A rental firm hires out cargo drones by the day to island shops, event crews and rescue teams. It needs a hexacopter that carries a small parcel on a line, lets it go in flight, speaks to people at the drop point and shows the pilot the scene. Customers aren't careful: craft are landed hard, thrown into vans and flown again an hour later. The firm's own staff mend them in the field. They fly in dry weather only, but stand in the sun all day.

The firm keeps its chargers for six-cell lithium packs, and its slings, which end in a steel ring of 6 mm wire. The hand controller is bought ready made.

The maker is a light-engineering firm. It has, or can buy in, machining, sheet and plate cutting, welding, printing, moulding, casting, forming, coating and circuit assembly, besides catalogue parts.

| Need | Target or limit |
|---|---|
| Payload | 3 kg, released in flight |
| Size class | 600 mm between opposite motors |
| Hover with full payload | 9 minutes |
| Supply | 22.2 V; 1,400 W rated for climbs and gusts |
| Mass ready to fly, no payload | 4.5 kg at most |
| Space, propellers fitted | circle of 1,000 mm, 500 mm high |
| Loudspeaker | aimed by hand from level to 60° down; stays put |
| Camera | horizon and the ground straight below in one view, in hover |
| Hard landing | three times the empty weight on one side, no lasting damage |
| Field repair | a broken arm with its motor exchanged in 20 minutes with hand tools |
| Volume | 500 a year |
| Works cost, without hand controller | €1,500 |

## Design

**Lifting 6.9 kg inside the circle**

1. I allow 3.9 kg for the craft, so it flies at 6.9 kg, or 67.7 N. On a 600 mm span, neighbouring motors stand 300 mm apart. Propellers of 280 mm (11 inch) leave 20 mm between their discs; 12-inch ones (305 mm) would overlap. The swept circle is 600 + 280 = 880 mm.
2. Ideal hover power is T^1.5/√(2ρA) = 67.7^1.5/√(2 × 1.2 × 0.37) = 590 W. With propellers at 65% and drives at 83%, that is about 1,100 W. Three quarters of a 22.2 V, 10 Ah pack gives 166 Wh, or 9 minutes. A larger pack would hover longer, but this one already weighs 1.35 kg.
3. Loaded hover takes about 122 turns a second and 152 W/(2π × 122) = 0.20 N m a rotor. A direct-drive 2812 outrunner gives 0.25 N m rated and 0.37 N m peak. At 10,000 rpm thrust is (167/122)² = 1.9 times the loaded weight, or 21 N a rotor. Each motor has a 40 A speed controller.

**Arms that come out instead of folding**

4. Folding arms would pack smaller, but fixed ones already fit the 1,000 mm circle, and a hinge would put play where an arm bends most. Each arm is therefore one tube that pulls out of slackened clamps.
5. The tube is 16 × 1 mm aluminium. At full thrust the moment at the hub is 21 N × 208 mm = 4.4 N m, which gives 26 MPa. Strength would allow less; the power plug sets the size. It is 5.2 × 10.2 mm and passes the 12 mm bore of the tube's rubber bushes, so ready-made leads thread through with their plugs on. A 14 mm tube with the same bushes would stop it.
6. Clamps grip the tube at radii of 52 and 88 mm. A slot in its root slides onto pips in the inner clamp and sets the motor upright. The tube has no hole at the outer clamp, where it bends most.

**A flat hub for the price**

7. A moulded shell would need a large tool for 500 craft. Two routed 2 mm plates, 25 mm apart, need none. The cost aim also decides their material: phenolic laminate instead of much dearer carbon laminate. Aluminium sheet of that thickness weighs about twice as much and conducts beside a live board.
8. The walls stop 0.6 mm short of the top plate, more than the clamps' 0.5 mm split, so the screws' force goes into the tubes. One moulded half with pips serves 36 places.
9. An 88 mm hatch under the dome gives access to the 82 mm distribution board and the arm plugs. The dome is vacuum-formed ASA, which stands sunlight and needs only a one-sided tool.

**Current, leads and spare supplies**

10. 1,400 W at 22.2 V is 63 A. Two 10 AWG leads and an anti-spark XT90 plug rated 90 A carry it. Unplugging is the full stop.
11. The pack slides in from the tail between four posts, 67 mm clear for its 65 mm. Three straps and foam hold it.
12. The board feeds the arms through XT30 plugs. Three fused converters supply 5, 6 and 12 V; if the 5 V one fails, the 6 V rail takes over the flight controller.
13. Power pairs run inside the arms and loop down to the controllers under the motors. Grommets line the bottom plate's cable openings. The horn's cable is tied twice to the bay and gripped at the horn, so only the loop between them moves.

**Keeping rotor shake from gyros and compass**

14. The slowest hover, unloaded, is 92 turns a second. Four silicone balls of 0.37 N/mm under 39 g bounce at √(1,480/0.039)/2π = 31 Hz.
15. The satellite receiver and compass stand on a mast away from the power leads. Its 6 × 1 mm laminate tube gives about 0.8 N/mm under a 14 g head, or 38 Hz. An aluminium tube, some ten times stiffer, would ring near 120 Hz, right at loaded hover.

**Letting go of the load**

16. In a full-thrust climb the load pulls 29.4 × 1.87 = 55 N. Hung straight on a 13 mm servo arm, that asks 0.72 N m against 0.65 rated. So a steel pin through a fork carries it, and the servo only draws the pin.
17. If ring and bushes together drag 1.15 times the weight, the pin needs 34 N, or 0.44 N m at the arm and about 0.49 with friction in its groove. The stroke is 12.9 mm. The 8 mm gap takes the 6 mm ring.

**Voice and view**

18. A straight horn would be long, so its path is folded and the whole horn is 92 mm long. At its lowest it clears the ground by 30 mm. A rubber washer pressed with 210 N holds 0.7 N m; the 0.18 kg horn, about 45 mm from its pivot, needs 0.08.
19. The camera pans and tilts by hand and is locked by screws. Set 45° down, its 100° view reaches from 5° above level to 5° past straight down.

**Landing on one side**

20. Three times the empty weight is 115 N. At a skid sleeve's far end, 80 mm from the tee, it bends the 10 × 1 mm skid to 159 MPa, against about 275 MPa yield. The legs are 12 × 1 mm tube, splayed 13.5°. Their sockets share the side arms' clamp screws.

**Making**

- Hub, motor, damper and bay plates: routed laminate, no tools to pay for.
- Clamps, leg sockets, tees, horn foot: moulded PA6-GF30, with draft.
- Horn and antenna case: moulded ASA.
- Arms, legs, skids, mast: sawn tube, drilled or notched where needed.
- Latch fork and camera bracket: laser-cut aluminium; the fork is then drilled, reamed and tapped, and the bracket is bent once.
- Mast foot milled; posts, latch pin and propeller washers turned.
- Bought: motors, propellers, controllers, pack, radio, camera, servo, horn driver, fasteners.

**Assembly and service**

1. Build the arms with motors and controllers; build and try the latch on the bench.
2. Fit camera, latch, horn foot and bay walls to the floor; hang it from the bottom plate.
3. Mount the board, plug in the leads, set the walls and close the hub.
4. Slide in the arms and plug them; fit the legs, whose sockets take the nuts of the side arms' clamps, and tighten; add horn and battery.
5. Fit mast, damped controller and dome, then the propellers; join the XT90 plug last.

The XT90 plug stays apart whenever the hub is open or propellers are being fitted, so that the board is dead and no motor can start. To change an arm, part that plug, take off the dome and the damped mount, unplug the arm, slacken four clamp screws and pull.

**Check**

- Payload 3 kg, released in flight: to be tested; thrust of 1.9 times the weight and 0.49 N m against the servo's 0.65 suffice on paper.
- 600 mm class: met, 600 mm between opposite motors.
- 9 minutes: to be tested; the estimate has no margin. If it falls short, pack and bay must grow within the 0.6 kg left.
- 22.2 V, 1,400 W: not yet shown; 63 A against 90 A at the plug and 100 A from the pack is right, but the board's copper must still be sized for that heat.
- Mass: estimated at 3.9 kg, to be weighed.
- Space: met, 880 mm across and 411 mm high.
- Loudspeaker: met, level to 70° down, held by 0.7 N m against 0.08.
- Camera: met in a level hover, with 5° to spare at each edge; the horizon leaves the picture once wind or forward flight drops the nose more than that. Hover in such wind stays open: it needs a taller view or a levelling mount, and the firm must name the wind.
- Hard landing: to be tested, above all the moulded tees; their stress and the leg sockets' come first, on paper.
- Arm exchange in 20 minutes: to be tested.
- 500 a year: not shown; the processes suit it, but ten parts need moulds, and the hours per craft aren't worked out.
- €1,500: not costed; laminate plates, the shared clamp half and the formed dome serve it, but a priced parts list is due before release.
- All day in the sun: ASA stands the light; the heat in hub and pack has yet to be worked out.
- Thrown into vans: not shown; mast and propellers stand unguarded, and a guard or crate isn't in the model yet.

Weak spots: motors and vents are open, so no rain. The latch sits 30 mm ahead of centre, so a full load moves the balance 13 mm forward and the nose rotors must lift about 8% more. With the horn turned right down, a sling can swing only about 23° aft before touching it. This isn't settled: a stop at 60° would allow about 29°, and the firm must say how far its loads swing.

design.py (build123d, millimetres) builds the pieces and their assembly, and ends with product, the parts list, where each made piece names the folder of its shop programs. Its other words: bodies: what moves as one, the first standing still; joins: how the copies of a body hold; joints: a tree, each at 0 in the pose drawn; holds_by: the pair that keeps a setting, or hand, or load; stops: copies that meet at the end of a range; loops: pins that close a linkage; cables: drawn only; order: each copy with the way it comes from, and how far; show: about six seconds of the product at work; along: threaded on before the wire is fixed; beside: lies by the product; carries: the load of its use; yearly: how many are made in a year; spec: the ratings, loads, sizes and flows of such a product; drives: what moves each axis; tools: tool points with their payload; balances: it walks, flies, swims or balances. Part 1 of 3:

FILE: design.py
"""Hexacopter cargo drone of the 600 mm class, with drop latch, loudspeaker horn and camera."""

import math

from build123d import *


# Places are given in the craft's frame: x aft, y to the right, z up from the arms' axes.
HEADING = -30
SHEET, TUBE_WALL = 2, 1
WALL, ROOT = 2, 0.6  # wall and root radius of the mouldings
DRAFT, PIN_DRAFT = 1, 0.6
M25_CLEAR, M3_CLEAR, M4_CLEAR = 2.7, 3.4, 4.3
M3_SINK = 6.7  # countersink for ISO 10642
NUT_HOLE, NUT_D, NUT_HIGH = 4.2, 5.6, 1.5  # broaching press nuts for laminate, M2.5 and M3
PRESS = 0.05  # interference of press nuts and pegs
TAB, TAB_PLAY, TAB_LEAD = 11, 0.2, 0.6

# Arms and rotors. For each rotor: the arm's angle, its turning sense and the blades' angle to +x
SPAN = 600
ROTORS = [(150, 1, 86), (210, -1, 60), (270, 1, 132), (330, -1, 70), (30, 1, 97), (90, -1, 125)]
ARM_D, ARM_LENGTH = 16, 280
ARM_ROOT = 45  # each arm is one tube that pulls out of its slackened clamps
BUSH_LENGTH = 5  # guards the wires in each end of an arm
CLAMP_WIDE, CLAMP_THICK, CLAMP_SPLIT, CLAMP_PITCH = 27, 7, 0.5, 20
CLAMP_POCKET, CLAMP_POCKET_Y, CLAMP_LEAD = (3.4, 3, 3.4), 5.6, 0.4
CLAMP_PIP = 3  # a pip enters a hole or slot of this size, and so clocks the tube and its pod
PEG_D, PEG_HIGH, PEG_PITCH, PEG_HOLE = 2, 1, 5.6, 1.2  # two pegs hold each clamp half in blind holes of its plate
GAP = 25  # between the plates of the hub and of each pod
DECK = GAP / 2 + SHEET
HUB_CLAMPS = (52, 88)
POD_CLAMP, POD_LENGTH, POD_BULGE = 21.5, 52, 32

# Hub
HUB_SIDE, HUB_CORNER, HUB_ROUND = 89, 95, 8
WALL_R, WALL_LENGTH, WALL_TABS = 85.3, 65, (-18, 18)
WALL_RELIEF = 0.6  # the walls stop short of the top plate by more than the clamps' slit, so the screws' whole force grips the arms
VENTS, VENT_PITCH, VENT_SIZE = 6, 6.7, (16, 3.2)
RIM_HOLE_R = 81
HATCH_R, HATCH_LOBE = 44, (60, 22)  # under the dome: board, air unit and their plugs come out this way
DRAIN_R, DRAIN_D, OPEN_DRAIN, CABLE_DRAINS = 62, 14, 60, (120, 240, 300)  # a vent, and cable ways whose grommets pass the leads' plugs
LEAD_SLOT_X, LEAD_SLOT = 68, (28, 22, 5)
LEAD_D, LEAD_TIE_X, LEAD_BUNDLE = 5, 50, 10  # a tie takes the pull of the battery's leads
DOME_R, DOME_SKIRT, DOME_DRAFT, DOME_WALL, DOME_FLANGE_R = 61.5, 21, 3, 1.5, 71
DOME_SCREW_R, RING_HIGH, RING_BORE = 67, 6, 122
RING_GAP = 5  # the satellite lead is laid in here, ahead of the mast's foot

# Motor, 2812 outrunner
MOTOR_D, MOTOR_SEAT, MOTOR_SHAFT = 35, 29, 4
MOTOR_CAN = (8.5, 21.5)
MOTOR_HOLES = [(-12.5, 0), (12.5, 0), (0, -9.5), (0, 9.5)]  # 19 x 25 cross, M3
MOTOR_THREAD = 4.5
STATOR_D, STATOR_STACK, STATOR_TEETH, MAGNETS = 28, (9, 21), 12, 14
BEARING_BORE, BEARING_D, BEARING_WIDE, BEARING_Z = 4, 9, 4, (2, 17)  # 684ZZ
MOTOR_TUBE_D = 11.5

# Propeller, 11 x 5.5 inch. For each section: radius, leading edge, trailing edge, height, blade angle, thickness
BLADE = [(5, 7, -7, 3, 0, 5), (13, 6.5, -7, 3.2, 12, 4.6), (21, 7, -10, 4.5, 27, 3.6), (34, 9, -15, 5.5, 28, 2.8),
         (50, 9.5, -17, 6, 22, 2.4), (77, 9.3, -15, 5.5, 16, 2), (105, 8.3, -10.5, 4.8, 12, 1.6),
         (128, 6.5, -7, 4.8, 10, 1.2), (137, 5.5, -5.5, 5.6, 9, 1), (140, 3.5, -3, 6, 9, 0.8)]
PROP_HUB_D, PROP_HUB_HIGH, PROP_SCREW_PITCH, PROP_WASHER = 20, 6, 12, 2.5  # T-motor seat: two M3 round a 4 mm pilot

# Speed controller under each pod
ESC_SIZE, ESC_PAD, ESC_SLEEVE_D, ESC_SLEEVE_END, ESC_NECK_END = (34, 24, 7.5), 1.5, 4.4, -37, 25
TIES, TIE_WIDE, TIE_THICK = (-13, 12), 2.5, 1

# Mast and antenna case
# The laminate mast is a soft spring: its 14 g head sways at 33 to 44 Hz, under half the slowest hover's 92 turns a second, and next at over 500
MAST_D, MAST_LENGTH = 6, 119
FOOT_BASE, FOOT_TOWER, FOOT_BACK, FOOT_SOCKET, FOOT_PITCH = (30, 5), (13, 12, 18), 5, 13, 22
FOOT_BORE, NECK_BORE = MAST_D + 0.1, MAST_D + 0.2
FOOT_SLOT = 3  # splits the socket toward the dome: the mast goes in and comes out with its lead and plug
FOOT_CUT_Z, FOOT_CUT, FOOT_CLAMP = 6, 1, (-5, 13)  # a cross cut frees one jaw, and a screw across the slot draws it onto the mast
MAST_NOTCH, MAST_DOWEL = (2.1, 3), (2, 4)  # a notch in each end, one on a dowel in the foot and one on the case's keys, points the compass forward
MAST_DOWEL_Z = FOOT_TOWER[2] - FOOT_SOCKET + MAST_NOTCH[1] / 2
CASE_SIDE, CASE_HIGH, CASE_WALL, CASE_NECK_D, CASE_NECK = 28, 14, 1.5, 9.5, 12
LID_GROOVE_R, LID_GROOVE_SLOPE = 11, 5
RECEIVER_SIDE = 22

# Landing gear
LEG_D, LEG_LENGTH, LEG_SPLAY = 12, 222, 13.5
SOCKET_D, SOCKET_LENGTH, SOCKET_FLANGE, SOCKET_DEPTH, SOCKET_BOLT, SOCKET_PAD = 17.5, 58, 4, 45, 48, 8.5
SKID_D, SKID_LENGTH, SLEEVE_D, SLEEVE_LENGTH, CAP_LENGTH = 10, 205, 18, 80, 9
TEE_LENGTH, TEE_HIGH, TEE_SEAT, TEE_BOLT, TEE_EAR, TEE_WEB, TEE_SPLIT = 28, 26, 6, 19, (10.5, 10), 4.5, 0.5
LEG_TOP = SOCKET_LENGTH - SOCKET_DEPTH
LEG_END_PLAY = 0.5  # the cross bolt places the tee
LEG_REACH = LEG_TOP + LEG_LENGTH + LEG_END_PLAY + TEE_SEAT
HEIGHT = DECK + LEG_REACH * math.cos(math.radians(LEG_SPLAY)) + SLEEVE_D / 2

# Battery bay
POST_D, POST_LENGTH, POST_THREAD = 5, 70, 8
POST_X, POST_Y, POST_SLEEVE_D = 65, 36.5, 6  # 67 clear between the posts' sleeves
FLOOR_R, FLOOR_WIDE, FLOOR_THICK, FLOOR_HOLE = 87, 88, 3, (68, 11)
FLOOR_TOP = -DECK - POST_LENGTH
FLOOR_UNDER = FLOOR_TOP - FLOOR_THICK
SIDE_X, SIDE_Y, SIDE_LENGTH, SIDE_TABS = 3, 40.5, 146, (-50, -20, 20, 50)
SIDE_WINDOWS = [(-48, 33, 40, 54), (-13, 33, 14, 54), (20, 11.5, 32, 11), (20, 45, 32, 30)]  # x, height, size
BATTERY_SIZE = (165, 65, 58)  # 6S 10 Ah, 357 Wh a litre
BATTERY_PAD, BATTERY_PAD_Y, ROOF_PAD = (128, 24, 3), 20, (88, 42, 3)  # the foam stands higher than any head or nut, and no screw's end stands out
STOP_WIDE, STOP_SLOT = 26, 3  # the pack slides in from the tail, and a strap along it draws it against this wall
STOP_X = -(BATTERY_SIZE[0] + SHEET) / 2
TIE_BRIDGE, SIDE_TIES, FLOOR_TIE = 4.5, (14, 36), 162  # ties hold the horn's cable to the left side, and the leads of camera and servo to the floor's rim
STRAPS, STRAP_WIDE, STRAP_THICK = (-14, 28), 12, 1.2
PLUG_AT, PLUG_LEAN, PLUG_TURN, PLUG_SIZE, PLUG_PITCH = (111, -5, -74), 40, 30, (10, 21, 17), 11  # XT90

# Electronics
BOARD_THICK = 1.6
PDB_R, PDB_HOLES, PDB_LIFT = 41, 50, 3
PDB_TOP = -GAP / 2 + PDB_LIFT + BOARD_THICK
PDB_ARM_R, PDB_PLUG_R, PDB_BATTERY_PAD = 25, 35, (32, 6)
PDB_WIRE_HOLES = (4.2, 1.8)  # for the battery's leads and the pins of the arms' sockets
PDB_PLUGS = {"throttle": 67, "servo": 113, "controller": 169, "radio": 192, "lamp": 247, "horn": 293}
XT30_SIZE, XT30_PITCH, XT30_BASE, XT30_NOSE = (5.2, 10.2, 10), 5, 4.3, 6  # the plug passes through the arm and its bushes
# Four hollow balls of 0.37 N/mm stand close to the controller, under a wide plate. They carry 39 g: it bounces at 31 Hz,
# and rolls, pitches and yaws at 45 Hz or less, half the slowest hover's 92 turns a second
DAMPER_D, DAMPER_HIGH, DAMPER_WALL, DAMPER_NECK, DAMPER_LIP = 12, 10, 0.5, 5, (8, 1.5)
DAMPER_R, DAMPER_PLATE, DAMPER_WINDOW = 24, 70, 20
MOUNT_R, MOUNT_ANGLES, MOUNT_ARM, MOUNT_RING, MOUNT_LIFT = 52, (60, 120, 240, 300), 10, 14, 8  # the balls' base bridges the hatch, over the cables
FC_SIZE, RADIO_SIZE, RADIO_X, RADIO_PITCH = (38, 38, 13), (36, 22, 12), -60, 24
RADIO_FINS, RADIO_FIN, RADIO_FAN = 8, (22, 0.8, 10), (6, 20)  # its fan draws through the nose wall's slots: 4 W warm the case by 30 K
LAMP_SIZE, LAMP_R, LAMP_ANGLE = (8, 20, 20), 78, 300
SIGNAL_PLUG, SIGNAL_PLUG_IN, SOCKET_Z = (7, 9, 3.4), 4, 6
AERIAL_AT, AERIAL_LEAN, AERIAL_SLEEVE, AERIAL_TIP = (-39, -57, -116), 13, 42, 50

# Horn
HORN_TILT, HORN_RANGE = 35, (-35, 35)
PIVOT_X, PIVOT_DROP, PIVOT_OFF, PIVOT_ALONG = 67, 35, 40, 32
HOUSING_R, HOUSING_LENGTH = (25, 29.5), 40
FLARE = [(HOUSING_R[1], 0), (33, 20), (37.6, 35), (42.2, 45), (45.3, 50)]
MOUTH_R, BELL_LENGTH = 46.5, 52
HORN_BOLT_R, HORN_BOLTS, HORN_BOSS_D, HORN_SPACER, SPACER_D = 19, (60, 180, 300), 5.6, 30, 5
AMP_R, AMP_HOLE = 22.5, 7  # the cable's plug passes through the board's middle
AMP_SOCKETS = {"supply": (-10.5, -3.5), "driver": (16, -1), "lamp": (-9, -13.5)}  # JST GH with three, four and two ways
AMP_Z = HOUSING_LENGTH - HORN_SPACER - BOARD_THICK
THROAT_D, THROAT_LENGTH, REFLECTOR_Z, REFLECTOR_R, REFLECTOR_HIGH = 8, 28, 8, 16, 30
DRIVER_D, DRIVER_HIGH, DRIVER_PITCH = 31, 14, 23
PILOT_D, PILOT_BEZEL, PILOT_Z, PILOT_ANGLE = 8, (15, 2), 17, 250
HORN_VENT_R, HORN_VENT_D = 13, 3  # in the housing's back
HORN_CABLE_D, RELIEF_HOLE, RELIEF_PANEL = 3.8, (8, 7.3), 1.5  # the standard hole of a strain relief bushing, over its round and its flats
RELIEF_HEAD, RELIEF_TAIL = (11, 4.8), 7.2
LUG_THICK, LUG_R = 4, 8
# The nut is tightened until the disc spring gives 210 N: at 5.6 mean radius the rubber then holds 0.7 N m or more
FRICTION_WASHER, FRICTION_GAP, TILT_WASHER = 2, 1.5, 0.8
DISC_D, DISC_BORE, DISC_THICK, DISC_CONE, DISC_TRAVEL = 8, 4.2, 0.4, 0.2, 0.15  # DIN 2093 A 8
HORN_FOOT_D, HORN_FOOT_THICK, HORN_FOOT_SCREW_R = 50, 3, 15.5
FIN = [(11, 33), (10, 0), (7, -10.7), (2, -10.7), (-7.5, -3), (-17, 8), (-18, 33)]  # about the pivot
LUG_Y = -LUG_THICK - FRICTION_GAP

# Drop latch. The servo is screwed to the fork itself, in holes that come from the same jig as the pin's bore.
# With 3 kg on a dry ring the pin draws with 34 N, which asks 0.49 N m of the servo
LATCH_X, PIN_D, PIN_PLAY = -30, 4, 0.1  # a sling swings 23 degrees aft before it meets the horn turned right down
FORK_THICK, FORK_GAP, FORK_CHEEK, FORK_GUIDE, FORK_PITCH, FORK_THREAD = 8, 8, 5, 16, 18, 7
FORK_RIM, FORK_KEY_HOLE = 4, 6  # the metal round a screw's axis, and a hole that lets a driver reach the servo arm's screw
PIN_BUSH_D, PIN_BUSH_LENGTH = 5.5, 4  # one in the cheek, and one at each end of the guide
PIN_TIP, PIN_SHANK, SPOOL_D, SPOOL_FLANGE, SPOOL_GROOVE = -7.7, 28.5, 12, 1.5, 6
CRANK, CRANK_SHUT, CRANK_SWING, CRANK_Z = 13, -23, 60, (12.6, 17.6)  # its angles count from straight down
CRANK_SPACER = 3  # the arm passes 2.9 clear of the spool, and the crank screw's head stands 3.1 deep in the groove
SERVO_CASE, SERVO_UP, SERVO_DOWN, SERVO_AXIS = (40.4, 20), 10, 28, 10.1  # standard servo
SERVO_EARS, SERVO_EAR_THICK, SERVO_HOLES, SERVO_SPLINE = 54.5, 2.5, (49.5, 10), 5.9
SERVO_DROP, SERVO_SPACER, SERVO_LEAD_D = 24, 20, 2.5
SERVO_MID = SERVO_AXIS - SERVO_CASE[0] / 2
GROOVE_Y = PIN_TIP + PIN_SHANK + SPOOL_FLANGE + SPOOL_GROOVE / 2
CRANK_SHUT_Y, CRANK_OPEN_Y = (CRANK * math.sin(math.radians(CRANK_SHUT + swing)) for swing in (0, CRANK_SWING))
SERVO_X = LATCH_X - FORK_THICK / 2 - SERVO_SPACER - SERVO_EAR_THICK
SERVO_Y = GROOVE_Y - CRANK_SHUT_Y
PIN_DROP = SERVO_DROP + CRANK - 1
PIN_TRAVEL = CRANK_OPEN_Y - CRANK_SHUT_Y
CATCH_HEAD, CATCH_PLAY = 5.5, 0.8  # a screw's head under the fork's arm keeps the pin in, past the scatter of the servo's end point
CATCH_Y = GROOVE_Y + SPOOL_GROOVE / 2 + SPOOL_FLANGE + PIN_TRAVEL + CATCH_PLAY + CATCH_HEAD / 2
CATCH_DROP = PIN_DROP - SPOOL_D / 2 - 0.5
PIN_BUSHES = (-FORK_GAP / 2 - PIN_BUSH_LENGTH, FORK_GAP / 2, FORK_GAP / 2 + FORK_GUIDE - PIN_BUSH_LENGTH)

# Camera, aimed by hand: its bracket pans from the left side to straight ahead, and it tilts in the bracket from level to straight down.
# Set ahead and 45 degrees down, its 100 degrees from top to bottom take in the horizon, the slung load and the ground under it
CAMERA_X, CAMERA_Y, CAMERA_DROP, CAMERA_PITCH = -69, -10, 44, 12
CAMERA_SIDE, CAMERA_BARREL, CAMERA_HOLES = 22, (19, 9), 12
BRACKET, BEND_R, CAMERA_FLANGE = 3, 4, (28, 22)
CAMERA_PAN, CAMERA_TILT, PAN_AXIS, PAN_SLOT_R = 90, 90, 15, 8  # each axis has a pivot screw, and a lock screw in an arc slot
AIM_WASHER, AIM_WASHER_FITTED = (6, M25_CLEAR, 0.5, 0.2), 0.55  # DIN 6796 spring washers keep those screws tight, and hold the aim while they are eased

REMOTE_AT, REMOTE_TURN, REMOTE_SIZE, REMOTE_STICKS, REMOTE_AERIAL = (-102, -332), 9, (126, 76, 13), (35.5, 22), (36, 76)
REMOTE_LEAN, REMOTE_HIGH = 32, 32  # it lies on the grips at its back

UP = (Align.CENTER, Align.CENTER, Align.MIN)
DOWN = (Align.CENTER, Align.CENTER, Align.MAX)


def polar(radius, angle, across=0):
    a = math.radians(angle)
    return radius * math.cos(a) - across * math.sin(a), radius * math.sin(a) + across * math.cos(a)


def lean(height, angle=DRAFT):
    return height * math.tan(math.radians(angle))


def square(pitch):
    return [(x * pitch / 2, y * pitch / 2) for x in (-1, 1) for y in (-1, 1)]


def pair(pitch):
    return (-pitch / 2, pitch / 2)


ARM_ANGLES = [angle for angle, _, _ in ROTORS]
HUB_SCREWS = [(a, r, t) for a in ARM_ANGLES for r in HUB_CLAMPS for t in pair(CLAMP_PITCH)]
LEG_ARMS = (270, 90)
LEG_SCREWS = [s for a in LEG_ARMS for s in HUB_SCREWS if s[0] == a]
SHORT_SCREWS = [s for s in HUB_SCREWS if s not in LEG_SCREWS]
POSTS = [(x, y) for x in pair(2 * POST_X) for y in pair(2 * POST_Y)]
HUB_PEGS = [polar(r, a, t) for a in ARM_ANGLES for r in HUB_CLAMPS for t in pair(PEG_PITCH)]
POD_PEGS = [(x, y) for x in pair(2 * POD_CLAMP) for y in pair(PEG_PITCH)]
RADIO_SCREWS = [(RADIO_X + x, 0) for x in pair(RADIO_PITCH)]
POD_SCREWS = [(x, y) for x in pair(2 * POD_CLAMP) for y in pair(CLAMP_PITCH)]
DOME_SCREWS = [polar(DOME_SCREW_R, 45 + 90 * k) for k in range(4)]
DAMPERS = [polar(DAMPER_R, 90 * k) for k in range(4)]
MOUNT_SCREWS = [polar(MOUNT_R, a) for a in MOUNT_ANGLES]
MAST_SCREWS = [(RIM_HOLE_R, y) for y in pair(FOOT_PITCH)]
TEE_BOLTS = [(-TEE_EAR[0], TEE_EAR[1]), TEE_EAR]
HORN_POSTS = [polar(HORN_BOLT_R, a) for a in HORN_BOLTS]
HORN_VENTS = [polar(HORN_VENT_R, a + 60) for a in HORN_BOLTS]
HORN_FOOT_HOLES = [polar(HORN_FOOT_SCREW_R, a) for a in (0, 120, 240)]
HORN_FOOT_SCREWS = [(PIVOT_X + x, y) for x, y in HORN_FOOT_HOLES]
FORK_SCREWS = [(LATCH_X, y) for y in pair(FORK_PITCH)]
SERVO_EAR_HOLES = [(SERVO_MID + x, y) for x in pair(SERVO_HOLES[0]) for y in pair(SERVO_HOLES[1])]
FORK_SERVO_HOLES = [(SERVO_Y - x, -SERVO_DROP - y) for x, y in SERVO_EAR_HOLES]
CAMERA_BRACKET_X = CAMERA_X + CAMERA_SIDE / 2 + BRACKET
PAN_SCREWS = [(CAMERA_BRACKET_X - PAN_AXIS + x, CAMERA_Y + y) for x, y in ((0, 0), polar(PAN_SLOT_R, 180 - CAMERA_PAN / 2))]
FLUSH_SCREWS = [*FORK_SCREWS, *HORN_FOOT_SCREWS[1:]]  # under the pack
SIDE_SLOTS = [(SIDE_X + x, y) for x in SIDE_TABS for y in (-SIDE_Y, SIDE_Y)]
SLOT_SIZE = (TAB + SHEET + 2 * TAB_PLAY, SHEET + TAB_PLAY)
TIE_SLOT_IN = TIE_BRIDGE + SLOT_SIZE[1] / 2


# ---------------------------------------------------------------- routed plates

def hub_outline():
    """What both hub plates share: the outline, the clamp screws' holes and the walls' slots."""
    with BuildSketch() as outline:
        RegularPolygon(HUB_SIDE, 6, major_radius=False, rotation=30)
        RegularPolygon(HUB_CORNER, 6, major_radius=False, mode=Mode.INTERSECT)
        fillet(outline.vertices(), HUB_ROUND)
        with Locations(*[polar(r, a, t) for a, r, t in HUB_SCREWS]):
            Circle(M25_CLEAR / 2, mode=Mode.SUBTRACT)
        with PolarLocations(WALL_R, 6), Locations(*[(0, y) for y in WALL_TABS]):
            SlotOverall(*SLOT_SIZE, rotation=90, mode=Mode.SUBTRACT)
    return outline.sketch


def make_top_plate():
    """Its inner face, with the pegs' holes, is up."""
    outline = hub_outline()
    with BuildSketch() as hatch:
        Circle(HATCH_R)
        Rectangle(*HATCH_LOBE, align=(Align.MAX, Align.CENTER))
        fillet([v for v in hatch.vertices() if v.X < 0], 4)
    with BuildPart() as plate:
        with BuildSketch():
            add(outline)
            with PolarLocations(RIM_HOLE_R, 6):
                Circle(M3_CLEAR / 2, mode=Mode.SUBTRACT)
            with Locations(*DOME_SCREWS, *MOUNT_SCREWS):
                Circle(NUT_HOLE / 2, mode=Mode.SUBTRACT)
            with Locations(*MAST_SCREWS):
                Circle(M25_CLEAR / 2, mode=Mode.SUBTRACT)
            add(hatch.sketch, mode=Mode.SUBTRACT)
            with Locations(*[(LEAD_TIE_X, y) for y in pair(LEAD_BUNDLE + SLOT_SIZE[1])]):
                SlotCenterToCenter(TIE_WIDE, SLOT_SIZE[1], mode=Mode.SUBTRACT)
        extrude(amount=SHEET)
        with Locations(Plane.XY.offset(SHEET)), Locations(*HUB_PEGS):
            Hole(PEG_D / 2, PEG_HOLE)
    return plate.part


def make_bottom_plate():
    outline = hub_outline()
    with BuildPart() as plate:
        with BuildSketch():
            add(outline)
            with Locations(*square(PDB_HOLES), *[polar(r, a, t) for a, r, t in SHORT_SCREWS]):
                Circle(NUT_HOLE / 2, mode=Mode.SUBTRACT)
            with Locations(*POSTS, *RADIO_SCREWS):
                Circle(M25_CLEAR / 2, mode=Mode.SUBTRACT)
            with Locations(*SIDE_SLOTS, Pos(STOP_X, 0) * Rot(0, 0, 90)):
                SlotOverall(*SLOT_SIZE, mode=Mode.SUBTRACT)
            with Locations(*[polar(DRAIN_R, a) for a in (OPEN_DRAIN, *CABLE_DRAINS)]):
                Circle(DRAIN_D / 2, mode=Mode.SUBTRACT)
            with Locations((LEAD_SLOT_X, 0)):
                RectangleRounded(*LEAD_SLOT, mode=Mode.SUBTRACT)
        extrude(amount=SHEET)
        with Locations(Plane.XY.offset(SHEET)), Locations(*HUB_PEGS):
            Hole(PEG_D / 2, PEG_HOLE)
    return plate.part


def tabbed_panel(length, height, tabs, below, above):
    """A panel that stands on y = 0, with tabs on its bottom and top edges, a lead-in at their tips and a cutter's relief at each root."""
    relief = SLOT_SIZE[1] / 2
    with BuildSketch() as panel:
        with Locations(*[(x, -below) for x in tabs]):
            Rectangle(TAB, below + height + above, align=(Align.CENTER, Align.MIN))
        chamfer(panel.vertices(), TAB_LEAD)
        Rectangle(length, height, align=(Align.CENTER, Align.MIN))
        with Locations(*[(x + side * (TAB / 2 + relief), y) for x in tabs for side in (-1, 1) for y in (0, height)]):
            Circle(relief, mode=Mode.SUBTRACT)
    return panel.sketch


def make_hub_wall():
    panel = tabbed_panel(WALL_LENGTH, GAP - WALL_RELIEF, WALL_TABS, SHEET, SHEET + WALL_RELIEF)
    with BuildPart() as wall:
        with BuildSketch():
            add(panel)
            with Locations((0, GAP / 2)), GridLocations(VENT_PITCH, 0, VENTS, 1):
                SlotOverall(*VENT_SIZE, rotation=90, mode=Mode.SUBTRACT)
        extrude(amount=SHEET)
    return wall.part


def make_bay_side():
    panel = tabbed_panel(SIDE_LENGTH, POST_LENGTH, SIDE_TABS, FLOOR_THICK, SHEET)
    with BuildPart() as side:
        with BuildSketch():
            add(panel)
            for x, y, length, height in SIDE_WINDOWS:
                with Locations((x, y)):
                    RectangleRounded(length, height, 2, mode=Mode.SUBTRACT)
            with Locations(*[(SIDE_LENGTH / 2 - TIE_SLOT_IN, y) for y in SIDE_TIES]):
                SlotCenterToCenter(TIE_WIDE, SLOT_SIZE[1], rotation=90, mode=Mode.SUBTRACT)
        extrude(amount=SHEET)
    return side.part


STOP_SLOTS = (BATTERY_PAD[2] + STOP_SLOT / 2, BATTERY_PAD[2] + BATTERY_SIZE[2] + STRAP_THICK / 2)


def make_bay_stop():
    panel = tabbed_panel(STOP_WIDE, POST_LENGTH, (0,), FLOOR_THICK, SHEET)
    with BuildPart() as stop:
        with BuildSketch():
            add(panel)
            with Locations(*[(0, y) for y in STOP_SLOTS]):
                SlotCenterToCenter(STRAP_WIDE, STOP_SLOT, mode=Mode.SUBTRACT)
        extrude(amount=SHEET)
    return stop.part


def make_bay_floor():
    with BuildPart() as floor:
        with BuildSketch() as outline:
            Rectangle(3 * FLOOR_R, FLOOR_WIDE)
            Circle(FLOOR_R, mode=Mode.INTERSECT)
            fillet([v for v in outline.vertices() if abs(v.Y) > 1], 5)
            with Locations(*POSTS, FLOOR_HOLE):
                Circle(M25_CLEAR / 2, mode=Mode.SUBTRACT)
            with Locations(HORN_FOOT_SCREWS[0]):
                Circle(M3_CLEAR / 2, mode=Mode.SUBTRACT)
            with Locations(*SIDE_SLOTS, Pos(STOP_X, 0) * Rot(0, 0, 90)):
                SlotOverall(*SLOT_SIZE, mode=Mode.SUBTRACT)
            with Locations(*[(x, y) for x in STRAPS for y in pair(BATTERY_SIZE[1] + STRAP_THICK)]):
                SlotCenterToCenter(STRAP_WIDE, SLOT_SIZE[1], mode=Mode.SUBTRACT)
            with Locations(*PAN_SCREWS):
                Circle(NUT_HOLE / 2, mode=Mode.SUBTRACT)
            with PolarLocations(FLOOR_R - TIE_SLOT_IN, 1, FLOOR_TIE):
                SlotCenterToCenter(TIE_WIDE, SLOT_SIZE[1], rotation=90, mode=Mode.SUBTRACT)
        extrude(amount=FLOOR_THICK)
        with Locations(Plane.XY.offset(FLOOR_THICK)), Locations(*FLUSH_SCREWS):
            CounterSinkHole(M3_CLEAR / 2, M3_SINK / 2, counter_sink_angle=90)
    return floor.part


def make_motor_plate():
    """Its inner face, with the pegs' holes, is up."""
    with BuildPart() as plate:
        with BuildSketch() as outline:
            RectangleRounded(POD_LENGTH, CLAMP_WIDE + 1, 3)
            Circle(POD_BULGE / 2)
            fillet([v for v in outline.vertices() if abs(v.X) < POD_BULGE / 3 and abs(v.Y) > 1], 10)
            with Locations(*POD_SCREWS):
                Circle(M25_CLEAR / 2, mode=Mode.SUBTRACT)
            with Locations(*MOTOR_HOLES):
                Circle(M3_CLEAR / 2, mode=Mode.SUBTRACT)
            Circle(BEARING_D / 2, mode=Mode.SUBTRACT)
        extrude(amount=SHEET)
        with Locations(Plane.XY.offset(SHEET)), Locations(*POD_PEGS):
            Hole(PEG_D / 2, PEG_HOLE)
    return plate.part


def make_controller_plate():
    with BuildPart() as plate:
        with BuildSketch():
            RectangleRounded(POD_LENGTH, CLAMP_WIDE, 3)
            with Locations(*POD_SCREWS):
                Circle(M25_CLEAR / 2, mode=Mode.SUBTRACT)
        extrude(amount=SHEET)
        with Locations(Plane.XY.offset(SHEET)), Locations(*POD_PEGS):
            Hole(PEG_D / 2, PEG_HOLE)
    return plate.part


def make_damper_base():
    rim = DAMPER_R + MOUNT_RING / 2
    with BuildPart() as base:
        with BuildSketch() as outline:
            Circle(rim)
            for angle in MOUNT_ANGLES[:2]:
                SlotCenterToCenter(2 * MOUNT_R, MOUNT_ARM, rotation=angle)
            fillet([v for v in outline.vertices() if 1 < abs(v.Y) < rim], 3)
            Circle(rim - MOUNT_RING, mode=Mode.SUBTRACT)
            with Locations(*DAMPERS):
                Circle(DAMPER_NECK / 2, mode=Mode.SUBTRACT)
            with Locations(*MOUNT_SCREWS):
                Circle(M25_CLEAR / 2, mode=Mode.SUBTRACT)
        extrude(amount=SHEET)
    return base.part


def make_damper_plate():
    with BuildPart() as plate:
        with BuildSketch():
            RectangleRounded(DAMPER_PLATE, DAMPER_PLATE, 8)
            with Locations(*DAMPERS):
                Circle(DAMPER_NECK / 2, mode=Mode.SUBTRACT)
            Circle(DAMPER_WINDOW / 2, mode=Mode.SUBTRACT)
        extrude(amount=SHEET)
    return plate.part


def make_dome_ring():
    with BuildPart() as ring:
        with BuildSketch():
            Circle(DOME_FLANGE_R)
            Circle(RING_BORE / 2, mode=Mode.SUBTRACT)
            Rectangle(2 * DOME_FLANGE_R, RING_GAP, align=(Align.MIN, Align.CENTER), mode=Mode.SUBTRACT)
            with Locations(*DOME_SCREWS):
                Circle(M25_CLEAR / 2, mode=Mode.SUBTRACT)
        extrude(amount=RING_HIGH)
    return ring.part


# ---------------------------------------------------------------- dome, mast and antenna case

def dome_body(radius, base, root):
    """A hemisphere on a drafted skirt, which runs out at the height base with the radius root."""
    with BuildPart() as body:
        with BuildSketch(Plane.XZ) as section:
            with BuildLine():
                x, z = polar(radius, DOME_DRAFT)
                foot = (x + lean(DOME_SKIRT + z - base, DOME_DRAFT), base)
                Polyline((0, DOME_SKIRT + radius), (0, base - DOME_WALL), (DOME_FLANGE_R, base - DOME_WALL), (DOME_FLANGE_R, base), foot, (x, DOME_SKIRT + z))
                CenterArc((0, DOME_SKIRT), radius, DOME_DRAFT, 90 - DOME_DRAFT)
            make_face()
            fillet(section.vertices().sort_by_distance((*foot, 0))[0], root)
        revolve(axis=Axis.Z)
    return body.part


def make_dome(drilled=True):
    outside, inside = dome_body(DOME_R, DOME_WALL, DOME_WALL), dome_body(DOME_R - DOME_WALL, 0, 2 * DOME_WALL)
    with BuildPart() as dome:
        add(outside)
        add(inside, mode=Mode.SUBTRACT)
        if drilled:
            with Locations(*DOME_SCREWS):
                Hole(M25_CLEAR / 2, 2 * DOME_WALL)
    return dome.part


def make_mast_foot(slotted=True):
    """A split clamp. The jaw on -y is the free one; the other has the thread and the dowel."""
    wide, tower, high = FOOT_TOWER
    with BuildPart() as foot:
        with BuildSketch(), Locations((FOOT_BACK - wide / 2, 0)):
            RectangleRounded(wide, FOOT_BASE[0], 2)
        extrude(amount=FOOT_BASE[1])
        with BuildSketch(), Locations((FOOT_BACK - wide / 2, 0)):
            Rectangle(wide, tower)
        extrude(amount=high)
        with Locations((0, 0, high)):
            CounterSinkHole(FOOT_BORE / 2, FOOT_BORE / 2 + 0.3, FOOT_SOCKET, 90)
            Hole(M3_CLEAR / 2)
        if slotted:
            Box(wide, FOOT_SLOT, high, align=(Align.MAX, Align.CENTER, Align.MIN), mode=Mode.SUBTRACT)
        with Locations((0, 0, FOOT_CUT_Z)):
            Box(2 * wide, tower, FOOT_CUT, align=(Align.CENTER, Align.MAX, Align.MIN), mode=Mode.SUBTRACT)
        with Locations(*[(0, y) for y in pair(FOOT_PITCH)]):
            Hole(M25_CLEAR / 2)
        with Locations(Plane.XZ.offset(tower / 2)), Locations(FOOT_CLAMP):
            CounterBoreHole(1.25, M25_CLEAR / 2, tower / 2)  # M2.5
        with Locations(Plane.XZ), Locations((0, MAST_DOWEL_Z)):
            Cylinder(MAST_DOWEL[0] / 2, tower / 2, align=DOWN, mode=Mode.SUBTRACT)  # H7
    return foot.part


def make_antenna_base():
    inner = CASE_SIDE - 2 * CASE_WALL - 0.3
    with BuildPart() as base:
        with BuildSketch():
            RectangleRounded(CASE_SIDE, CASE_SIDE, 2)
        extrude(amount=-CASE_WALL)
        with BuildSketch():  # lip that locates the lid
            RectangleRounded(inner, inner, 0.6)
            Rectangle(RECEIVER_SIDE + 0.3, RECEIVER_SIDE + 0.3, mode=Mode.SUBTRACT)
        extrude(amount=1.5)
        with BuildSketch(Plane.XY.offset(-CASE_WALL)):
            Circle(CASE_NECK_D / 2 + lean(CASE_NECK))
        extrude(amount=-CASE_NECK, taper=DRAFT)
        fillet(base.faces().filter_by(Plane.XY).sort_by(Axis.Z)[1].inner_wires()[0].edges(), ROOT)
        with Locations((0, 0, -CASE_WALL)):  # the mast is glued in, with its notch on two keys
            Cone(NECK_BORE / 2 + lean(CASE_NECK, PIN_DRAFT), NECK_BORE / 2, CASE_NECK, align=DOWN, mode=Mode.SUBTRACT)
            Box(MAST_NOTCH[0] - 0.1, NECK_BORE + 1, MAST_NOTCH[1] - 0.5, align=DOWN)
        Hole(M3_CLEAR / 2)
    return base.part


def make_antenna_lid():
    with BuildPart() as lid:
        with BuildSketch():
            RectangleRounded(CASE_SIDE, CASE_SIDE, 2)
        extrude(amount=CASE_HIGH - CASE_WALL, taper=DRAFT)
        fillet(lid.faces().sort_by(Axis.Z)[-1].edges(), 0.8)
        with BuildSketch():
            RectangleRounded(CASE_SIDE - 2 * CASE_WALL, CASE_SIDE - 2 * CASE_WALL, 0.7)
        extrude(amount=CASE_HIGH - 2 * CASE_WALL, taper=DRAFT, mode=Mode.SUBTRACT)
        fillet(lid.faces().filter_by(Plane.XY).sort_by(Axis.Z)[1].edges(), 0.4)
        with Locations((0, 0, CASE_HIGH - CASE_WALL)), PolarLocations(LID_GROOVE_R, 4, 45), Locations(Rot(0, LID_GROOVE_SLOPE, 0) * Rot(45, 0, 0)):
            Box(CASE_SIDE / 2, 2, 2, align=Align.MIN, mode=Mode.SUBTRACT)  # a V-groove runs out at each corner
    return lid.part


# ---------------------------------------------------------------- tubes, clamps and landing gear

def tube(outside, bore, length, cross_holes=(), hole_d=M25_CLEAR):
    with BuildPart() as piece:
        with BuildSketch():
            Circle(outside / 2)
            Circle(bore / 2, mode=Mode.SUBTRACT)
        extrude(amount=length)
        for z in cross_holes:
            with Locations(Plane.YZ), Locations((0, z)):
                Hole(hole_d / 2)
    return piece.part


ARM_HOLES = [SPAN / 2 + x - ARM_ROOT for x in pair(2 * POD_CLAMP)]
ARM_SLOT = (CLAMP_PIP, HUB_CLAMPS[0] - ARM_ROOT + CLAMP_PIP / 2)
LEG_HOLES = (SOCKET_BOLT - LEG_TOP, LEG_REACH - TEE_BOLT - LEG_TOP)


def make_arm_tube():
    """The slot in its root slides onto the inner clamp's pips and stops on them. It has no hole at the outer clamp, where it bends most."""
    blank = tube(ARM_D, ARM_D - 2 * TUBE_WALL, ARM_LENGTH, ARM_HOLES, CLAMP_PIP)
    with BuildPart() as arm:
        add(blank)
        Box(2 * ARM_D, *ARM_SLOT, align=UP, mode=Mode.SUBTRACT)
    return arm.part


def make_leg():
    return tube(LEG_D, LEG_D - 2 * TUBE_WALL, LEG_LENGTH, LEG_HOLES)


def make_skid():
    return tube(SKID_D, SKID_D - 2 * TUBE_WALL, SKID_LENGTH)


def make_mast():
    blank = tube(MAST_D, MAST_D - 2 * TUBE_WALL, MAST_LENGTH)
    with BuildPart() as mast:
        add(blank)
        with Locations((0, 0, 0), (0, 0, MAST_LENGTH)):
            Box(MAST_NOTCH[0], 2 * MAST_D, 2 * MAST_NOTCH[1], mode=Mode.SUBTRACT)
    return mast.part


def make_skid_sleeve():
    return tube(SLEEVE_D, SKID_D - 0.4, SLEEVE_LENGTH)


def clamp_half(pip):
    """The tube lies along x and the plate bears on the top face."""
    with BuildPart() as clamp:
        with BuildSketch(Plane.XY.offset(CLAMP_SPLIT / 2)):
            RectangleRounded(CLAMP_THICK, CLAMP_WIDE, 1.5)
        extrude(amount=(GAP - CLAMP_SPLIT) / 2, taper=DRAFT)
        with Locations(Plane.YZ):
            Hole(ARM_D / 2)
        with PolarLocations(CLAMP_THICK / 2 - CLAMP_LEAD, 2), Locations(Plane.YZ):  # lead-in for the tube
            Cone(ARM_D / 2, ARM_D / 2 + 2 * CLAMP_LEAD, 2 * CLAMP_LEAD, align=UP, mode=Mode.SUBTRACT)
        if pip:
            with Locations((0, 0, ARM_D / 2 - TUBE_WALL)):
                Cone(CLAMP_PIP / 2 - 0.2, CLAMP_PIP / 2 - 0.05, TUBE_WALL + 0.1, align=UP)
        with Locations(*[(0, y) for y in pair(CLAMP_PITCH)]):
            Cone(M25_CLEAR / 2 + lean(GAP / 2, PIN_DRAFT), M25_CLEAR / 2, GAP / 2, align=UP, mode=Mode.SUBTRACT)
        with BuildSketch(Plane.XY.offset(GAP / 2)):
            RectangleRounded(*CLAMP_POCKET[:2], 0.8)
        extrude(amount=-WALL, taper=DRAFT, mode=Mode.SUBTRACT)
        with BuildSketch(Plane.XY.offset(GAP / 2)):
            with Locations(*[(0, y) for y in pair(2 * CLAMP_POCKET_Y)]):
                RectangleRounded(*CLAMP_POCKET[:2], 0.8)
        extrude(amount=-CLAMP_POCKET[2], taper=DRAFT, mode=Mode.SUBTRACT)
        with Locations(*[(0, y, GAP / 2) for y in pair(PEG_PITCH)]):
            Cylinder((PEG_D + PRESS) / 2, PEG_HIGH, align=UP)
        chamfer(clamp.edges().group_by(Axis.Z)[-1], 0.2)
    return clamp.part


def make_tube_clamp():
    return clamp_half(pip=True)


def make_plain_clamp():
    """At the hub's rim, where the arm slides through."""
    return clamp_half(pip=False)


SOCKET_FACE = Plane.XY.rotated((0, LEG_SPLAY, 0))
SOCKET_SCREWS = [(x, y) for x in pair(HUB_CLAMPS[1] - HUB_CLAMPS[0]) for y in pair(CLAMP_PITCH)]
SOCKET_BORE, SOCKET_NECK = LEG_D + 0.2, 9


def make_leg_socket(drilled=True):
    """The leg lies along +z; the flange leans by the splay."""
    size, root = (HUB_CLAMPS[1] - HUB_CLAMPS[0] + 8, CLAMP_WIDE + 1), -6
    with BuildPart() as socket:
        with BuildSketch(SOCKET_FACE):
            RectangleRounded(*size, 4)
        with BuildSketch(Plane((0, 0, SOCKET_FLANGE / SOCKET_FACE.z_dir.Z), SOCKET_FACE.x_dir, SOCKET_FACE.z_dir)):
            RectangleRounded(size[0] - 0.2, size[1] - 0.2, 3.9)
        loft()
        with BuildSketch(Plane.XY.offset(root)):
            Circle(SOCKET_D / 2)
        extrude(amount=SOCKET_LENGTH - root, taper=PIN_DRAFT)
        with BuildSketch(Plane.XY.offset(root)):  # flats for the cross bolt
            RectangleRounded(2 * (SOCKET_PAD + lean(SOCKET_BOLT - root, PIN_DRAFT)), 7.2, 0.8)
        extrude(amount=SOCKET_LENGTH - root, taper=PIN_DRAFT)
        with BuildSketch(Plane.XY.offset(root)):  # gussets
            Rectangle(size[0] - 2, 2.8)
        with BuildSketch(Plane.XY.offset(26)):
            Rectangle(SOCKET_D - 2, 2)
        loft()
        split(bisect_by=SOCKET_FACE, keep=Keep.TOP)
        with Locations((0, 0, root)):
            Cone(SOCKET_NECK / 2 + 0.2, SOCKET_NECK / 2, LEG_TOP - root, align=UP, mode=Mode.SUBTRACT)
        with Locations((0, 0, LEG_TOP)):
            if drilled:
                Cylinder(SOCKET_BORE / 2, SOCKET_DEPTH, align=UP, mode=Mode.SUBTRACT)
                Cone(0, SOCKET_BORE / 2, lean(SOCKET_BORE / 2, 31), align=DOWN, mode=Mode.SUBTRACT)  # the drill's point
            else:
                Cone(SOCKET_BORE / 2 - 0.7, SOCKET_BORE / 2 - 0.2, SOCKET_DEPTH, align=UP, mode=Mode.SUBTRACT)
        if drilled:
            with Locations((0, 0, SOCKET_LENGTH)):
                CounterSinkHole(SOCKET_BORE / 2, SOCKET_BORE / 2 + 0.5, 2, 90)
            with Locations(SOCKET_FACE), Locations(*SOCKET_SCREWS):
                Hole(M25_CLEAR / 2, 2 * SOCKET_FLANGE)
            with Locations(Plane.YZ), Locations((0, SOCKET_BOLT)):
                Hole(M25_CLEAR / 2)
    return socket.part


def make_tee_half():
    """The skid lies along x, the leg rises along y; two halves close on z = 0."""
    skid_r, leg_r, half = SKID_D / 2 + WALL, LEG_D / 2 + WALL, TEE_LENGTH / 2
    with BuildPart() as tee:
        Cylinder(skid_r, TEE_LENGTH + 2, rotation=(0, 90, 0))
        with BuildSketch(Plane.XZ.offset(-TEE_SEAT + WALL)):
            Circle(leg_r)
        extrude(amount=-TEE_HIGH)
        with BuildSketch():
            Polygon((-half - 1, 2), (half + 1, 2), (half + 1, TEE_HIGH + 1), (-half - 1, TEE_HIGH + 1), align=None)
        extrude(amount=TEE_WEB)
        with Locations((0, TEE_BOLT)):
            Cone(3.6, 3.3, SOCKET_PAD, align=UP)
        with BuildSketch(Plane.XY.offset(TEE_SPLIT / 2)):
            shoulder = TEE_EAR[1] + 3
            Polygon((-half, -skid_r - 1), (half, -skid_r - 1), (half, shoulder), (leg_r + 0.5, TEE_BOLT), (leg_r + 0.5, TEE_HIGH),
                    (-leg_r - 0.5, TEE_HIGH), (-leg_r - 0.5, TEE_BOLT), (-half, shoulder), align=None)
        extrude(amount=SOCKET_PAD + 1, taper=DRAFT, mode=Mode.INTERSECT)
        with Locations(Plane.YZ):
            Hole(SKID_D / 2)
        with BuildSketch(Plane.XZ.offset(-TEE_SEAT)):
            Circle(LEG_D / 2)
        extrude(amount=-TEE_HIGH, mode=Mode.SUBTRACT)
        with Locations(*TEE_BOLTS, (0, TEE_BOLT)):
            Hole(M25_CLEAR / 2)
    return tee.part


def make_bay_post():
    with BuildPart() as post:
        Cylinder(POST_D / 2, POST_LENGTH, align=UP)
        chamfer(post.edges().filter_by(GeomType.CIRCLE), 0.3)
        with Locations(Pos(0, 0, POST_LENGTH), Rot(180, 0, 0)):
            Hole(1.25, POST_THREAD)  # M2.5
            Hole(1.025, POST_THREAD + 2)
    return post.part


def make_propeller_washer():
    with BuildPart() as washer:
        Cylinder(PROP_HUB_D / 2, PROP_WASHER, align=UP)
        chamfer(washer.edges().filter_by(GeomType.CIRCLE).sort_by(Axis.Z)[-1], 0.3)
        with Locations(*[(x, 0) for x in pair(PROP_SCREW_PITCH)]):
            Hole(1.6)
    return washer.part


def foam_pad(length, width, thick):
    with BuildPart() as pad:
        with BuildSketch():
            RectangleRounded(length, width, 2)
        extrude(amount=thick)
    return pad.part


def make_controller_pad():
    return foam_pad(ESC_SIZE[0] - 2, ESC_SIZE[1] - 2, ESC_PAD)


def make_battery_pad():
    return foam_pad(*BATTERY_PAD)


def make_roof_pad():
    return foam_pad(*ROOF_PAD)


# ---------------------------------------------------------------- horn

def housing_radius(z):
    return HOUSING_R[0] + (HOUSING_R[1] - HOUSING_R[0]) * z / HOUSING_LENGTH


HOUSING_SLOPE = math.degrees(math.atan2(HOUSING_R[1] - HOUSING_R[0], HOUSING_LENGTH))
PILOT_SEAT = Rot(0, 0, PILOT_ANGLE) * Pos(housing_radius(PILOT_Z), 0, PILOT_Z) * Rot(0, 90 + HOUSING_SLOPE, 0)

def make_horn_housing(drilled=True):
    """A cup that opens toward +z, with its lug on -x."""
    with BuildPart() as lug:
        with BuildSketch(Plane.XZ) as outline:
            tip = -PIVOT_OFF - LUG_R
            Polygon((-HOUSING_R[0], 14), (-HOUSING_R[0], HOUSING_LENGTH), (tip - 0.5, HOUSING_LENGTH), (tip, PIVOT_ALONG - LUG_R + 1), align=None)
            fillet(outline.vertices().sort_by(Axis.X)[1], LUG_R)
        extrude(amount=LUG_THICK, both=True)
        with BuildSketch(Plane.XY.offset(HOUSING_LENGTH)):
            Rectangle(4 * PIVOT_OFF, LUG_THICK + 2 * lean(HOUSING_LENGTH - PIVOT_ALONG, PIN_DRAFT))
        extrude(amount=-HOUSING_LENGTH, taper=PIN_DRAFT, mode=Mode.INTERSECT)
    with BuildPart() as housing:
        Cone(*HOUSING_R, HOUSING_LENGTH, align=UP)
        fillet(housing.edges().filter_by(GeomType.CIRCLE).sort_by(Axis.Z)[0], 1.5)
        add(lug.part)
        with Locations((0, 0, WALL)):
            Cone(housing_radius(WALL) - WALL, HOUSING_R[1] - WALL, HOUSING_LENGTH - WALL, align=UP, mode=Mode.SUBTRACT)
        with Locations(*HORN_POSTS):
            Cone(HORN_BOSS_D / 2 + lean(AMP_Z), HORN_BOSS_D / 2, AMP_Z, align=UP)
        fillet(housing.edges().filter_by_position(Axis.Z, WALL - 0.01, WALL + 0.01), ROOT)
        with Locations(*HORN_POSTS):
            Cone(M25_CLEAR / 2, M25_CLEAR / 2 + lean(AMP_Z, PIN_DRAFT), AMP_Z, align=UP, mode=Mode.SUBTRACT)
        with BuildSketch():
            Circle(RELIEF_HOLE[0] / 2)
            Rectangle(*RELIEF_HOLE, mode=Mode.INTERSECT)
        extrude(amount=WALL, mode=Mode.SUBTRACT)
        with Locations((0, 0, RELIEF_PANEL)):  # the bushing's barbs seat here
            Cone(RELIEF_HEAD[0] / 2, RELIEF_HEAD[0] / 2 + 1, WALL - RELIEF_PANEL, align=UP, mode=Mode.SUBTRACT)
        with Locations(*HORN_VENTS):
            Hole(HORN_VENT_D / 2, 2 * WALL)
        if drilled:
            with Locations(Plane.XZ), Locations((-PIVOT_OFF, PIVOT_ALONG)):
                Hole(M4_CLEAR / 2)
            with Locations(PILOT_SEAT):
                Hole(PILOT_D / 2, 2 * WALL)
    return housing.part


def make_horn_bell():
    """The outer flare, its floor with the throat tube, and a spigot that enters the housing."""
    inner = [(r - WALL * k, z) for (r, z), k in zip(FLARE[1:-1], (1, 1.05, 1.1))]
    spigot = housing_radius(HOUSING_LENGTH - 2) - WALL - 0.2
    with BuildPart() as bell:
        with BuildSketch(Plane.XZ):
            with BuildLine():
                Spline(*FLARE)
                Polyline(FLARE[-1], (MOUTH_R, FLARE[-1][1]), (MOUTH_R, BELL_LENGTH), (MOUTH_R - 2.2, BELL_LENGTH))
                floor = (FLARE[0][0] - WALL + 0.3, WALL)
                Spline(floor, *inner, (MOUTH_R - 2.2, BELL_LENGTH))
                throat = THROAT_D / 2
                Polyline(floor, (throat + 2.7, WALL), (throat + 2.2, THROAT_LENGTH), (throat + 0.7, THROAT_LENGTH), (throat, 0),
                         (spigot - 1.5, 0), (spigot - 1.4, -2), (spigot, -2), (spigot + 0.2, 0), FLARE[0])
            make_face()
        revolve(axis=Axis.Z)
        with Locations(*HORN_POSTS):
            Cone(HORN_BOSS_D / 2 + lean(REFLECTOR_Z), HORN_BOSS_D / 2, REFLECTOR_Z, align=UP)
        fillet(bell.edges().filter_by_position(Axis.Z, WALL - 0.01, WALL + 0.01), ROOT)
        with Locations(*HORN_POSTS):
            Hole(M25_CLEAR / 2, 2 * REFLECTOR_Z)
        with Locations(*[(0, y) for y in pair(DRIVER_PITCH)]):
            Hole(M25_CLEAR / 2, 2 * WALL)
    return bell.part


def reflector_cup(inset):
    with BuildPart() as cup:
        Cone(REFLECTOR_R - inset, REFLECTOR_R - inset - 2.5, REFLECTOR_HIGH - inset, align=UP)
        fillet(cup.edges().filter_by(GeomType.CIRCLE).sort_by(Axis.Z)[-1], 9 - inset)
    return cup.part


def make_horn_reflector():
    """The cup over the throat tube that folds the sound's path."""
    outside, inside = reflector_cup(0), reflector_cup(WALL)
    with BuildPart() as reflector:
        add(outside)
        with BuildSketch():
            with PolarLocations(HORN_BOLT_R - 3, len(HORN_BOLTS), HORN_BOLTS[0]):
                SlotCenterToCenter(6, 7)
        extrude(amount=WALL)
        add(inside, mode=Mode.SUBTRACT)
        with Locations(*HORN_POSTS):
            Hole(M25_CLEAR / 2)
    return reflector.part


def make_horn_foot(drilled=True):
    """Hangs from z = 0. The fin's two shoulders end the horn's travel."""
    with BuildPart() as fin:
        with BuildSketch(Plane.XZ) as outline:
            Polygon(*[(x, z - PIVOT_DROP) for x, z in FIN], align=None)
            fillet([v for v in outline.vertices() if v.Y < -HORN_FOOT_THICK], 2)
        extrude(amount=LUG_THICK, both=True)
        with BuildSketch():
            Rectangle(2 * HORN_FOOT_D, LUG_THICK + 2 * lean(PIVOT_DROP, PIN_DRAFT))
        extrude(amount=-2 * PIVOT_DROP, taper=PIN_DRAFT, mode=Mode.INTERSECT)
    with BuildPart() as foot:
        with BuildSketch():
            Circle(HORN_FOOT_D / 2)
        extrude(amount=-HORN_FOOT_THICK, taper=DRAFT)
        add(fin.part)
        fillet(foot.faces().filter_by(Plane.XY).sort_by(SortBy.AREA)[-2].inner_wires()[0].edges(), ROOT)
        with BuildSketch(Plane.XY.offset(-1)), Locations((2, 0)):  # gusset
            Rectangle(2.6, 16, align=(Align.CENTER, Align.MIN))
        with BuildSketch(Plane.XY.offset(-PIVOT_DROP + 10)), Locations((2, 0)):
            Rectangle(2, 1, align=(Align.CENTER, Align.MIN))
        loft()
        with Locations(*HORN_FOOT_HOLES):
            Hole(M3_CLEAR / 2, 2 * HORN_FOOT_THICK)
        if drilled:
            with Locations(Plane.XZ), Locations((0, -PIVOT_DROP)):
                Hole(M4_CLEAR / 2)
    return foot.part


# ---------------------------------------------------------------- drop latch and camera bracket

def fork_outline():
    """Across the craft, hanging from y = 0; an arm over the pin's spool carries the servo and the catch screw."""
    near, far, top, tip = -FORK_GAP / 2 - FORK_CHEEK, FORK_GAP / 2 + FORK_GUIDE, FORK_PITCH / 2 + FORK_RIM, -PIN_DROP - 6
    ear, low = FORK_SERVO_HOLES[1]
    pad, end, arm = ear - FORK_RIM, ear + FORK_RIM, SERVO_CASE[1] / 2 - SERVO_DROP
    with BuildSketch() as outline:
        Polygon((-top, 0), (-top, -12), (near, -22), (near, tip), (far, tip), (far, -CATCH_DROP), (pad, -CATCH_DROP), (pad, low - FORK_RIM), (end, low - FORK_RIM),
                (end, arm), (far, arm), (top, arm + far - top), (top, 0), align=None)
        with Locations((0, tip)):
            SlotOverall(40, FORK_GAP, rotation=90, mode=Mode.SUBTRACT)
        fillet([v for v in outline.vertices() if v.Y < tip + 1 or v.X > pad - 1], 1)
    return outline.sketch


def make_latch_fork():
    outline = fork_outline()
    with BuildPart() as fork:
        extrude(outline, amount=FORK_THICK / 2, both=True)
        with Locations(Plane.YZ.offset(-FORK_GAP / 2 - FORK_CHEEK).reverse()), Locations((-PIN_DROP, 0)):
            CounterSinkHole(PIN_BUSH_D / 2, PIN_BUSH_D / 2 + 0.3, counter_sink_angle=90)  # H7
        with Locations(Plane.XZ.rotated((180, 0, 0))), Locations(*[(x, 0) for x in pair(FORK_PITCH)]):
            Hole(1.5, FORK_THREAD)  # M3
            Hole(1.25, FORK_THREAD + 2)
        with Locations(Plane.XZ.offset(CATCH_DROP)), Locations((CATCH_Y, 0)):
            Hole(1.5, FORK_THREAD)  # M3
            Hole(1.25, FORK_THREAD + 2)
        with Locations(*FORK_SERVO_HOLES):
            Hole(2)  # M4
        with Locations((SERVO_Y, -SERVO_DROP)):
            Hole(FORK_KEY_HOLE / 2)
    return fork.part


def make_latch_pin():
    with BuildPart() as pin:
        Cylinder((PIN_D - PIN_PLAY) / 2, PIN_SHANK + 2 * SPOOL_FLANGE + SPOOL_GROOVE, align=UP)
        chamfer(pin.edges().filter_by(GeomType.CIRCLE).sort_by(Axis.Z)[0], 0.6)
        with Locations((0, 0, PIN_SHANK), (0, 0, PIN_SHANK + SPOOL_FLANGE + SPOOL_GROOVE)):
            Cylinder(SPOOL_D / 2, SPOOL_FLANGE, align=UP)
    return pin.part


def pivot_and_slot(radius, start, sweep):
    """The holes for a pivot screw, and for a lock screw that swings round it."""
    with BuildSketch() as holes:
        Circle(M25_CLEAR / 2)
        SlotArc(Edge.make_circle(radius, start_angle=start, end_angle=start + sweep), M25_CLEAR)
    return holes.sketch


def make_camera_bracket():
    """A flange along +x under z = 0, bent down at x = 0 into the web. The camera tilts on its front screw."""
    corner, (length, wide) = BEND_R + BRACKET, CAMERA_FLANGE
    pan, tilt = pivot_and_slot(PAN_SLOT_R, -CAMERA_PAN / 2, CAMERA_PAN), pivot_and_slot(CAMERA_HOLES, 180 - CAMERA_TILT, CAMERA_TILT)
    with BuildPart() as bracket:
        with BuildSketch(Plane.XZ), Locations((corner, -corner)):
            Circle(corner)
            Circle(BEND_R, mode=Mode.SUBTRACT)
            Rectangle(corner, corner, align=(Align.MAX, Align.MIN), mode=Mode.INTERSECT)
        extrude(amount=wide / 2, both=True)
        with BuildSketch() as flange:
            with Locations((corner, 0)):
                Rectangle(length - corner, wide, align=(Align.MIN, Align.CENTER))
            fillet(flange.vertices().group_by(Axis.X)[-1], 4)
            with Locations((PAN_AXIS, 0)):
                add(pan, mode=Mode.SUBTRACT)
        extrude(amount=-BRACKET)
        with BuildSketch(Plane.YZ) as web:
            with Locations((0, -corner)):
                Rectangle(wide, CAMERA_DROP - corner + 7, align=(Align.CENTER, Align.MAX))
            fillet(web.vertices().group_by(Axis.Y)[0], 4)
            with Locations((0, -CAMERA_DROP)), Locations(polar(CAMERA_HOLES / 2, -CAMERA_PITCH)):
                add(tilt, mode=Mode.SUBTRACT)
        extrude(amount=BRACKET)
    return bracket.part


# ---------------------------------------------------------------- circuit boards

def make_distribution_board():
    with BuildPart() as board:
        Cylinder(PDB_R, BOARD_THICK, align=UP)
        with Locations(*square(PDB_HOLES)):
            Hole(1.6)
        with Locations(*[(PDB_BATTERY_PAD[0], y) for y in pair(2 * PDB_BATTERY_PAD[1])]):
            Hole(PDB_WIRE_HOLES[0] / 2)
        with Locations(*[polar(PDB_ARM_R, angle, y) for angle in ARM_ANGLES for y in pair(XT30_PITCH)]):
            Hole(PDB_WIRE_HOLES[1] / 2)
    return board.part


def make_amplifier_board():
    with BuildPart() as board:
        Cylinder(AMP_R, BOARD_THICK, align=UP)
        Hole(AMP_HOLE / 2)
        with Locations(*HORN_POSTS):
            Hole(M25_CLEAR / 2)
    return board.part


# ---------------------------------------------------------------- bought: motor and propeller

def make_motor_base():
    with BuildPart() as base:
        Cone(MOTOR_D / 2 - 2.5, MOTOR_D / 2 - 0.5, MOTOR_THREAD + 0.5, align=UP)
        with Locations((0, 0, MOTOR_THREAD + 0.5)):
            Cylinder(MOTOR_D / 2 - 0.5, 3, align=UP)
            Cylinder(MOTOR_D / 2 - 1.7, 3, align=UP, mode=Mode.SUBTRACT)
        with BuildSketch():  # air windows between the four screws
            for angle in range(45, 360, 90):
                SlotArc(Edge.make_circle(12, start_angle=angle - 12, end_angle=angle + 12), 5)
        extrude(amount=MOTOR_THREAD + 0.5, mode=Mode.SUBTRACT)
        with Locations((0, 0, MOTOR_THREAD - 0.5)), PolarLocations(MOTOR_D / 2 - 1, 4, 45):
            Box(7, 9, 2.4, mode=Mode.SUBTRACT)
        Cylinder(MOTOR_TUBE_D / 2, STATOR_STACK[1], align=UP)
        with Locations((-MOTOR_D / 2 + 0.5, 0, 3)):  # sleeve of the three leads
            Box(4, 8.6, 3.2)
        Hole(BEARING_D / 2 - 0.6)
        Cylinder(BEARING_D / 2, BEARING_Z[0] + BEARING_WIDE, align=UP, mode=Mode.SUBTRACT)
        with Locations((0, 0, BEARING_Z[1])):
            Cylinder(BEARING_D / 2, BEARING_WIDE, align=UP, mode=Mode.SUBTRACT)
        with Locations(*MOTOR_HOLES):
            Hole(1.5)
    return base.part


def make_motor_stator():
    with BuildPart() as stator:
        with BuildSketch(Plane.XY.offset(STATOR_STACK[0])):
            Circle(STATOR_D / 2)
            Circle(STATOR_D / 2 - 1, mode=Mode.SUBTRACT)
            with PolarLocations(STATOR_D / 2, STATOR_TEETH, 180 / STATOR_TEETH):
                Rectangle(4, 1.6, mode=Mode.SUBTRACT)
            with PolarLocations(STATOR_D / 2 - 4.25, STATOR_TEETH):
                Rectangle(7.5, 2)
            Circle(MOTOR_TUBE_D / 2 + 1.8)
            Circle(MOTOR_TUBE_D / 2, mode=Mode.SUBTRACT)
        extrude(amount=STATOR_STACK[1] - STATOR_STACK[0])
    return stator.part


def make_motor_windings():
    low, high = STATOR_STACK
    with BuildPart() as coil:
        for radius, wide in ((MOTOR_TUBE_D / 2 + 2, 3.8), (STATOR_D / 2 - 1.4, 5.6)):
            with BuildSketch(Plane.YZ.offset(radius)), Locations((0, (low + high) / 2)):
                RectangleRounded(wide, high - low + wide - 1.4, wide / 2 - 0.6)
        loft()
        with Locations((0, 0, low)):
            Box(STATOR_D, 2, high - low, align=UP, mode=Mode.SUBTRACT)
    with BuildPart() as windings:
        with PolarLocations(0, STATOR_TEETH):
            add(coil.part)
        with BuildSketch(Plane.XY.offset(low - 1.6)):  # the wires from coil to coil
            Circle(MOTOR_TUBE_D / 2 + 4.5)
            Circle(MOTOR_TUBE_D / 2 + 3, mode=Mode.SUBTRACT)
        extrude(amount=1.2)
    return windings.part


def make_motor_can():
    with BuildPart() as can:
        with BuildSketch(Plane.XY.offset(MOTOR_CAN[0])):
            Circle(MOTOR_D / 2)
            Circle(MOTOR_D / 2 - 1.2, mode=Mode.SUBTRACT)
        extrude(amount=MOTOR_CAN[1] - MOTOR_CAN[0])
    return can.part


def make_motor_magnets():
    with BuildPart() as magnets:
        with BuildSketch(Plane.XY.offset(STATOR_STACK[0])):
            Circle(MOTOR_D / 2 - 1.2)
            Circle(STATOR_D / 2 + 0.3, mode=Mode.SUBTRACT)
            with PolarLocations(STATOR_D / 2, MAGNETS):
                Rectangle(3.8, 1.4, mode=Mode.SUBTRACT)
        extrude(amount=STATOR_STACK[1] - STATOR_STACK[0])
    return magnets.part
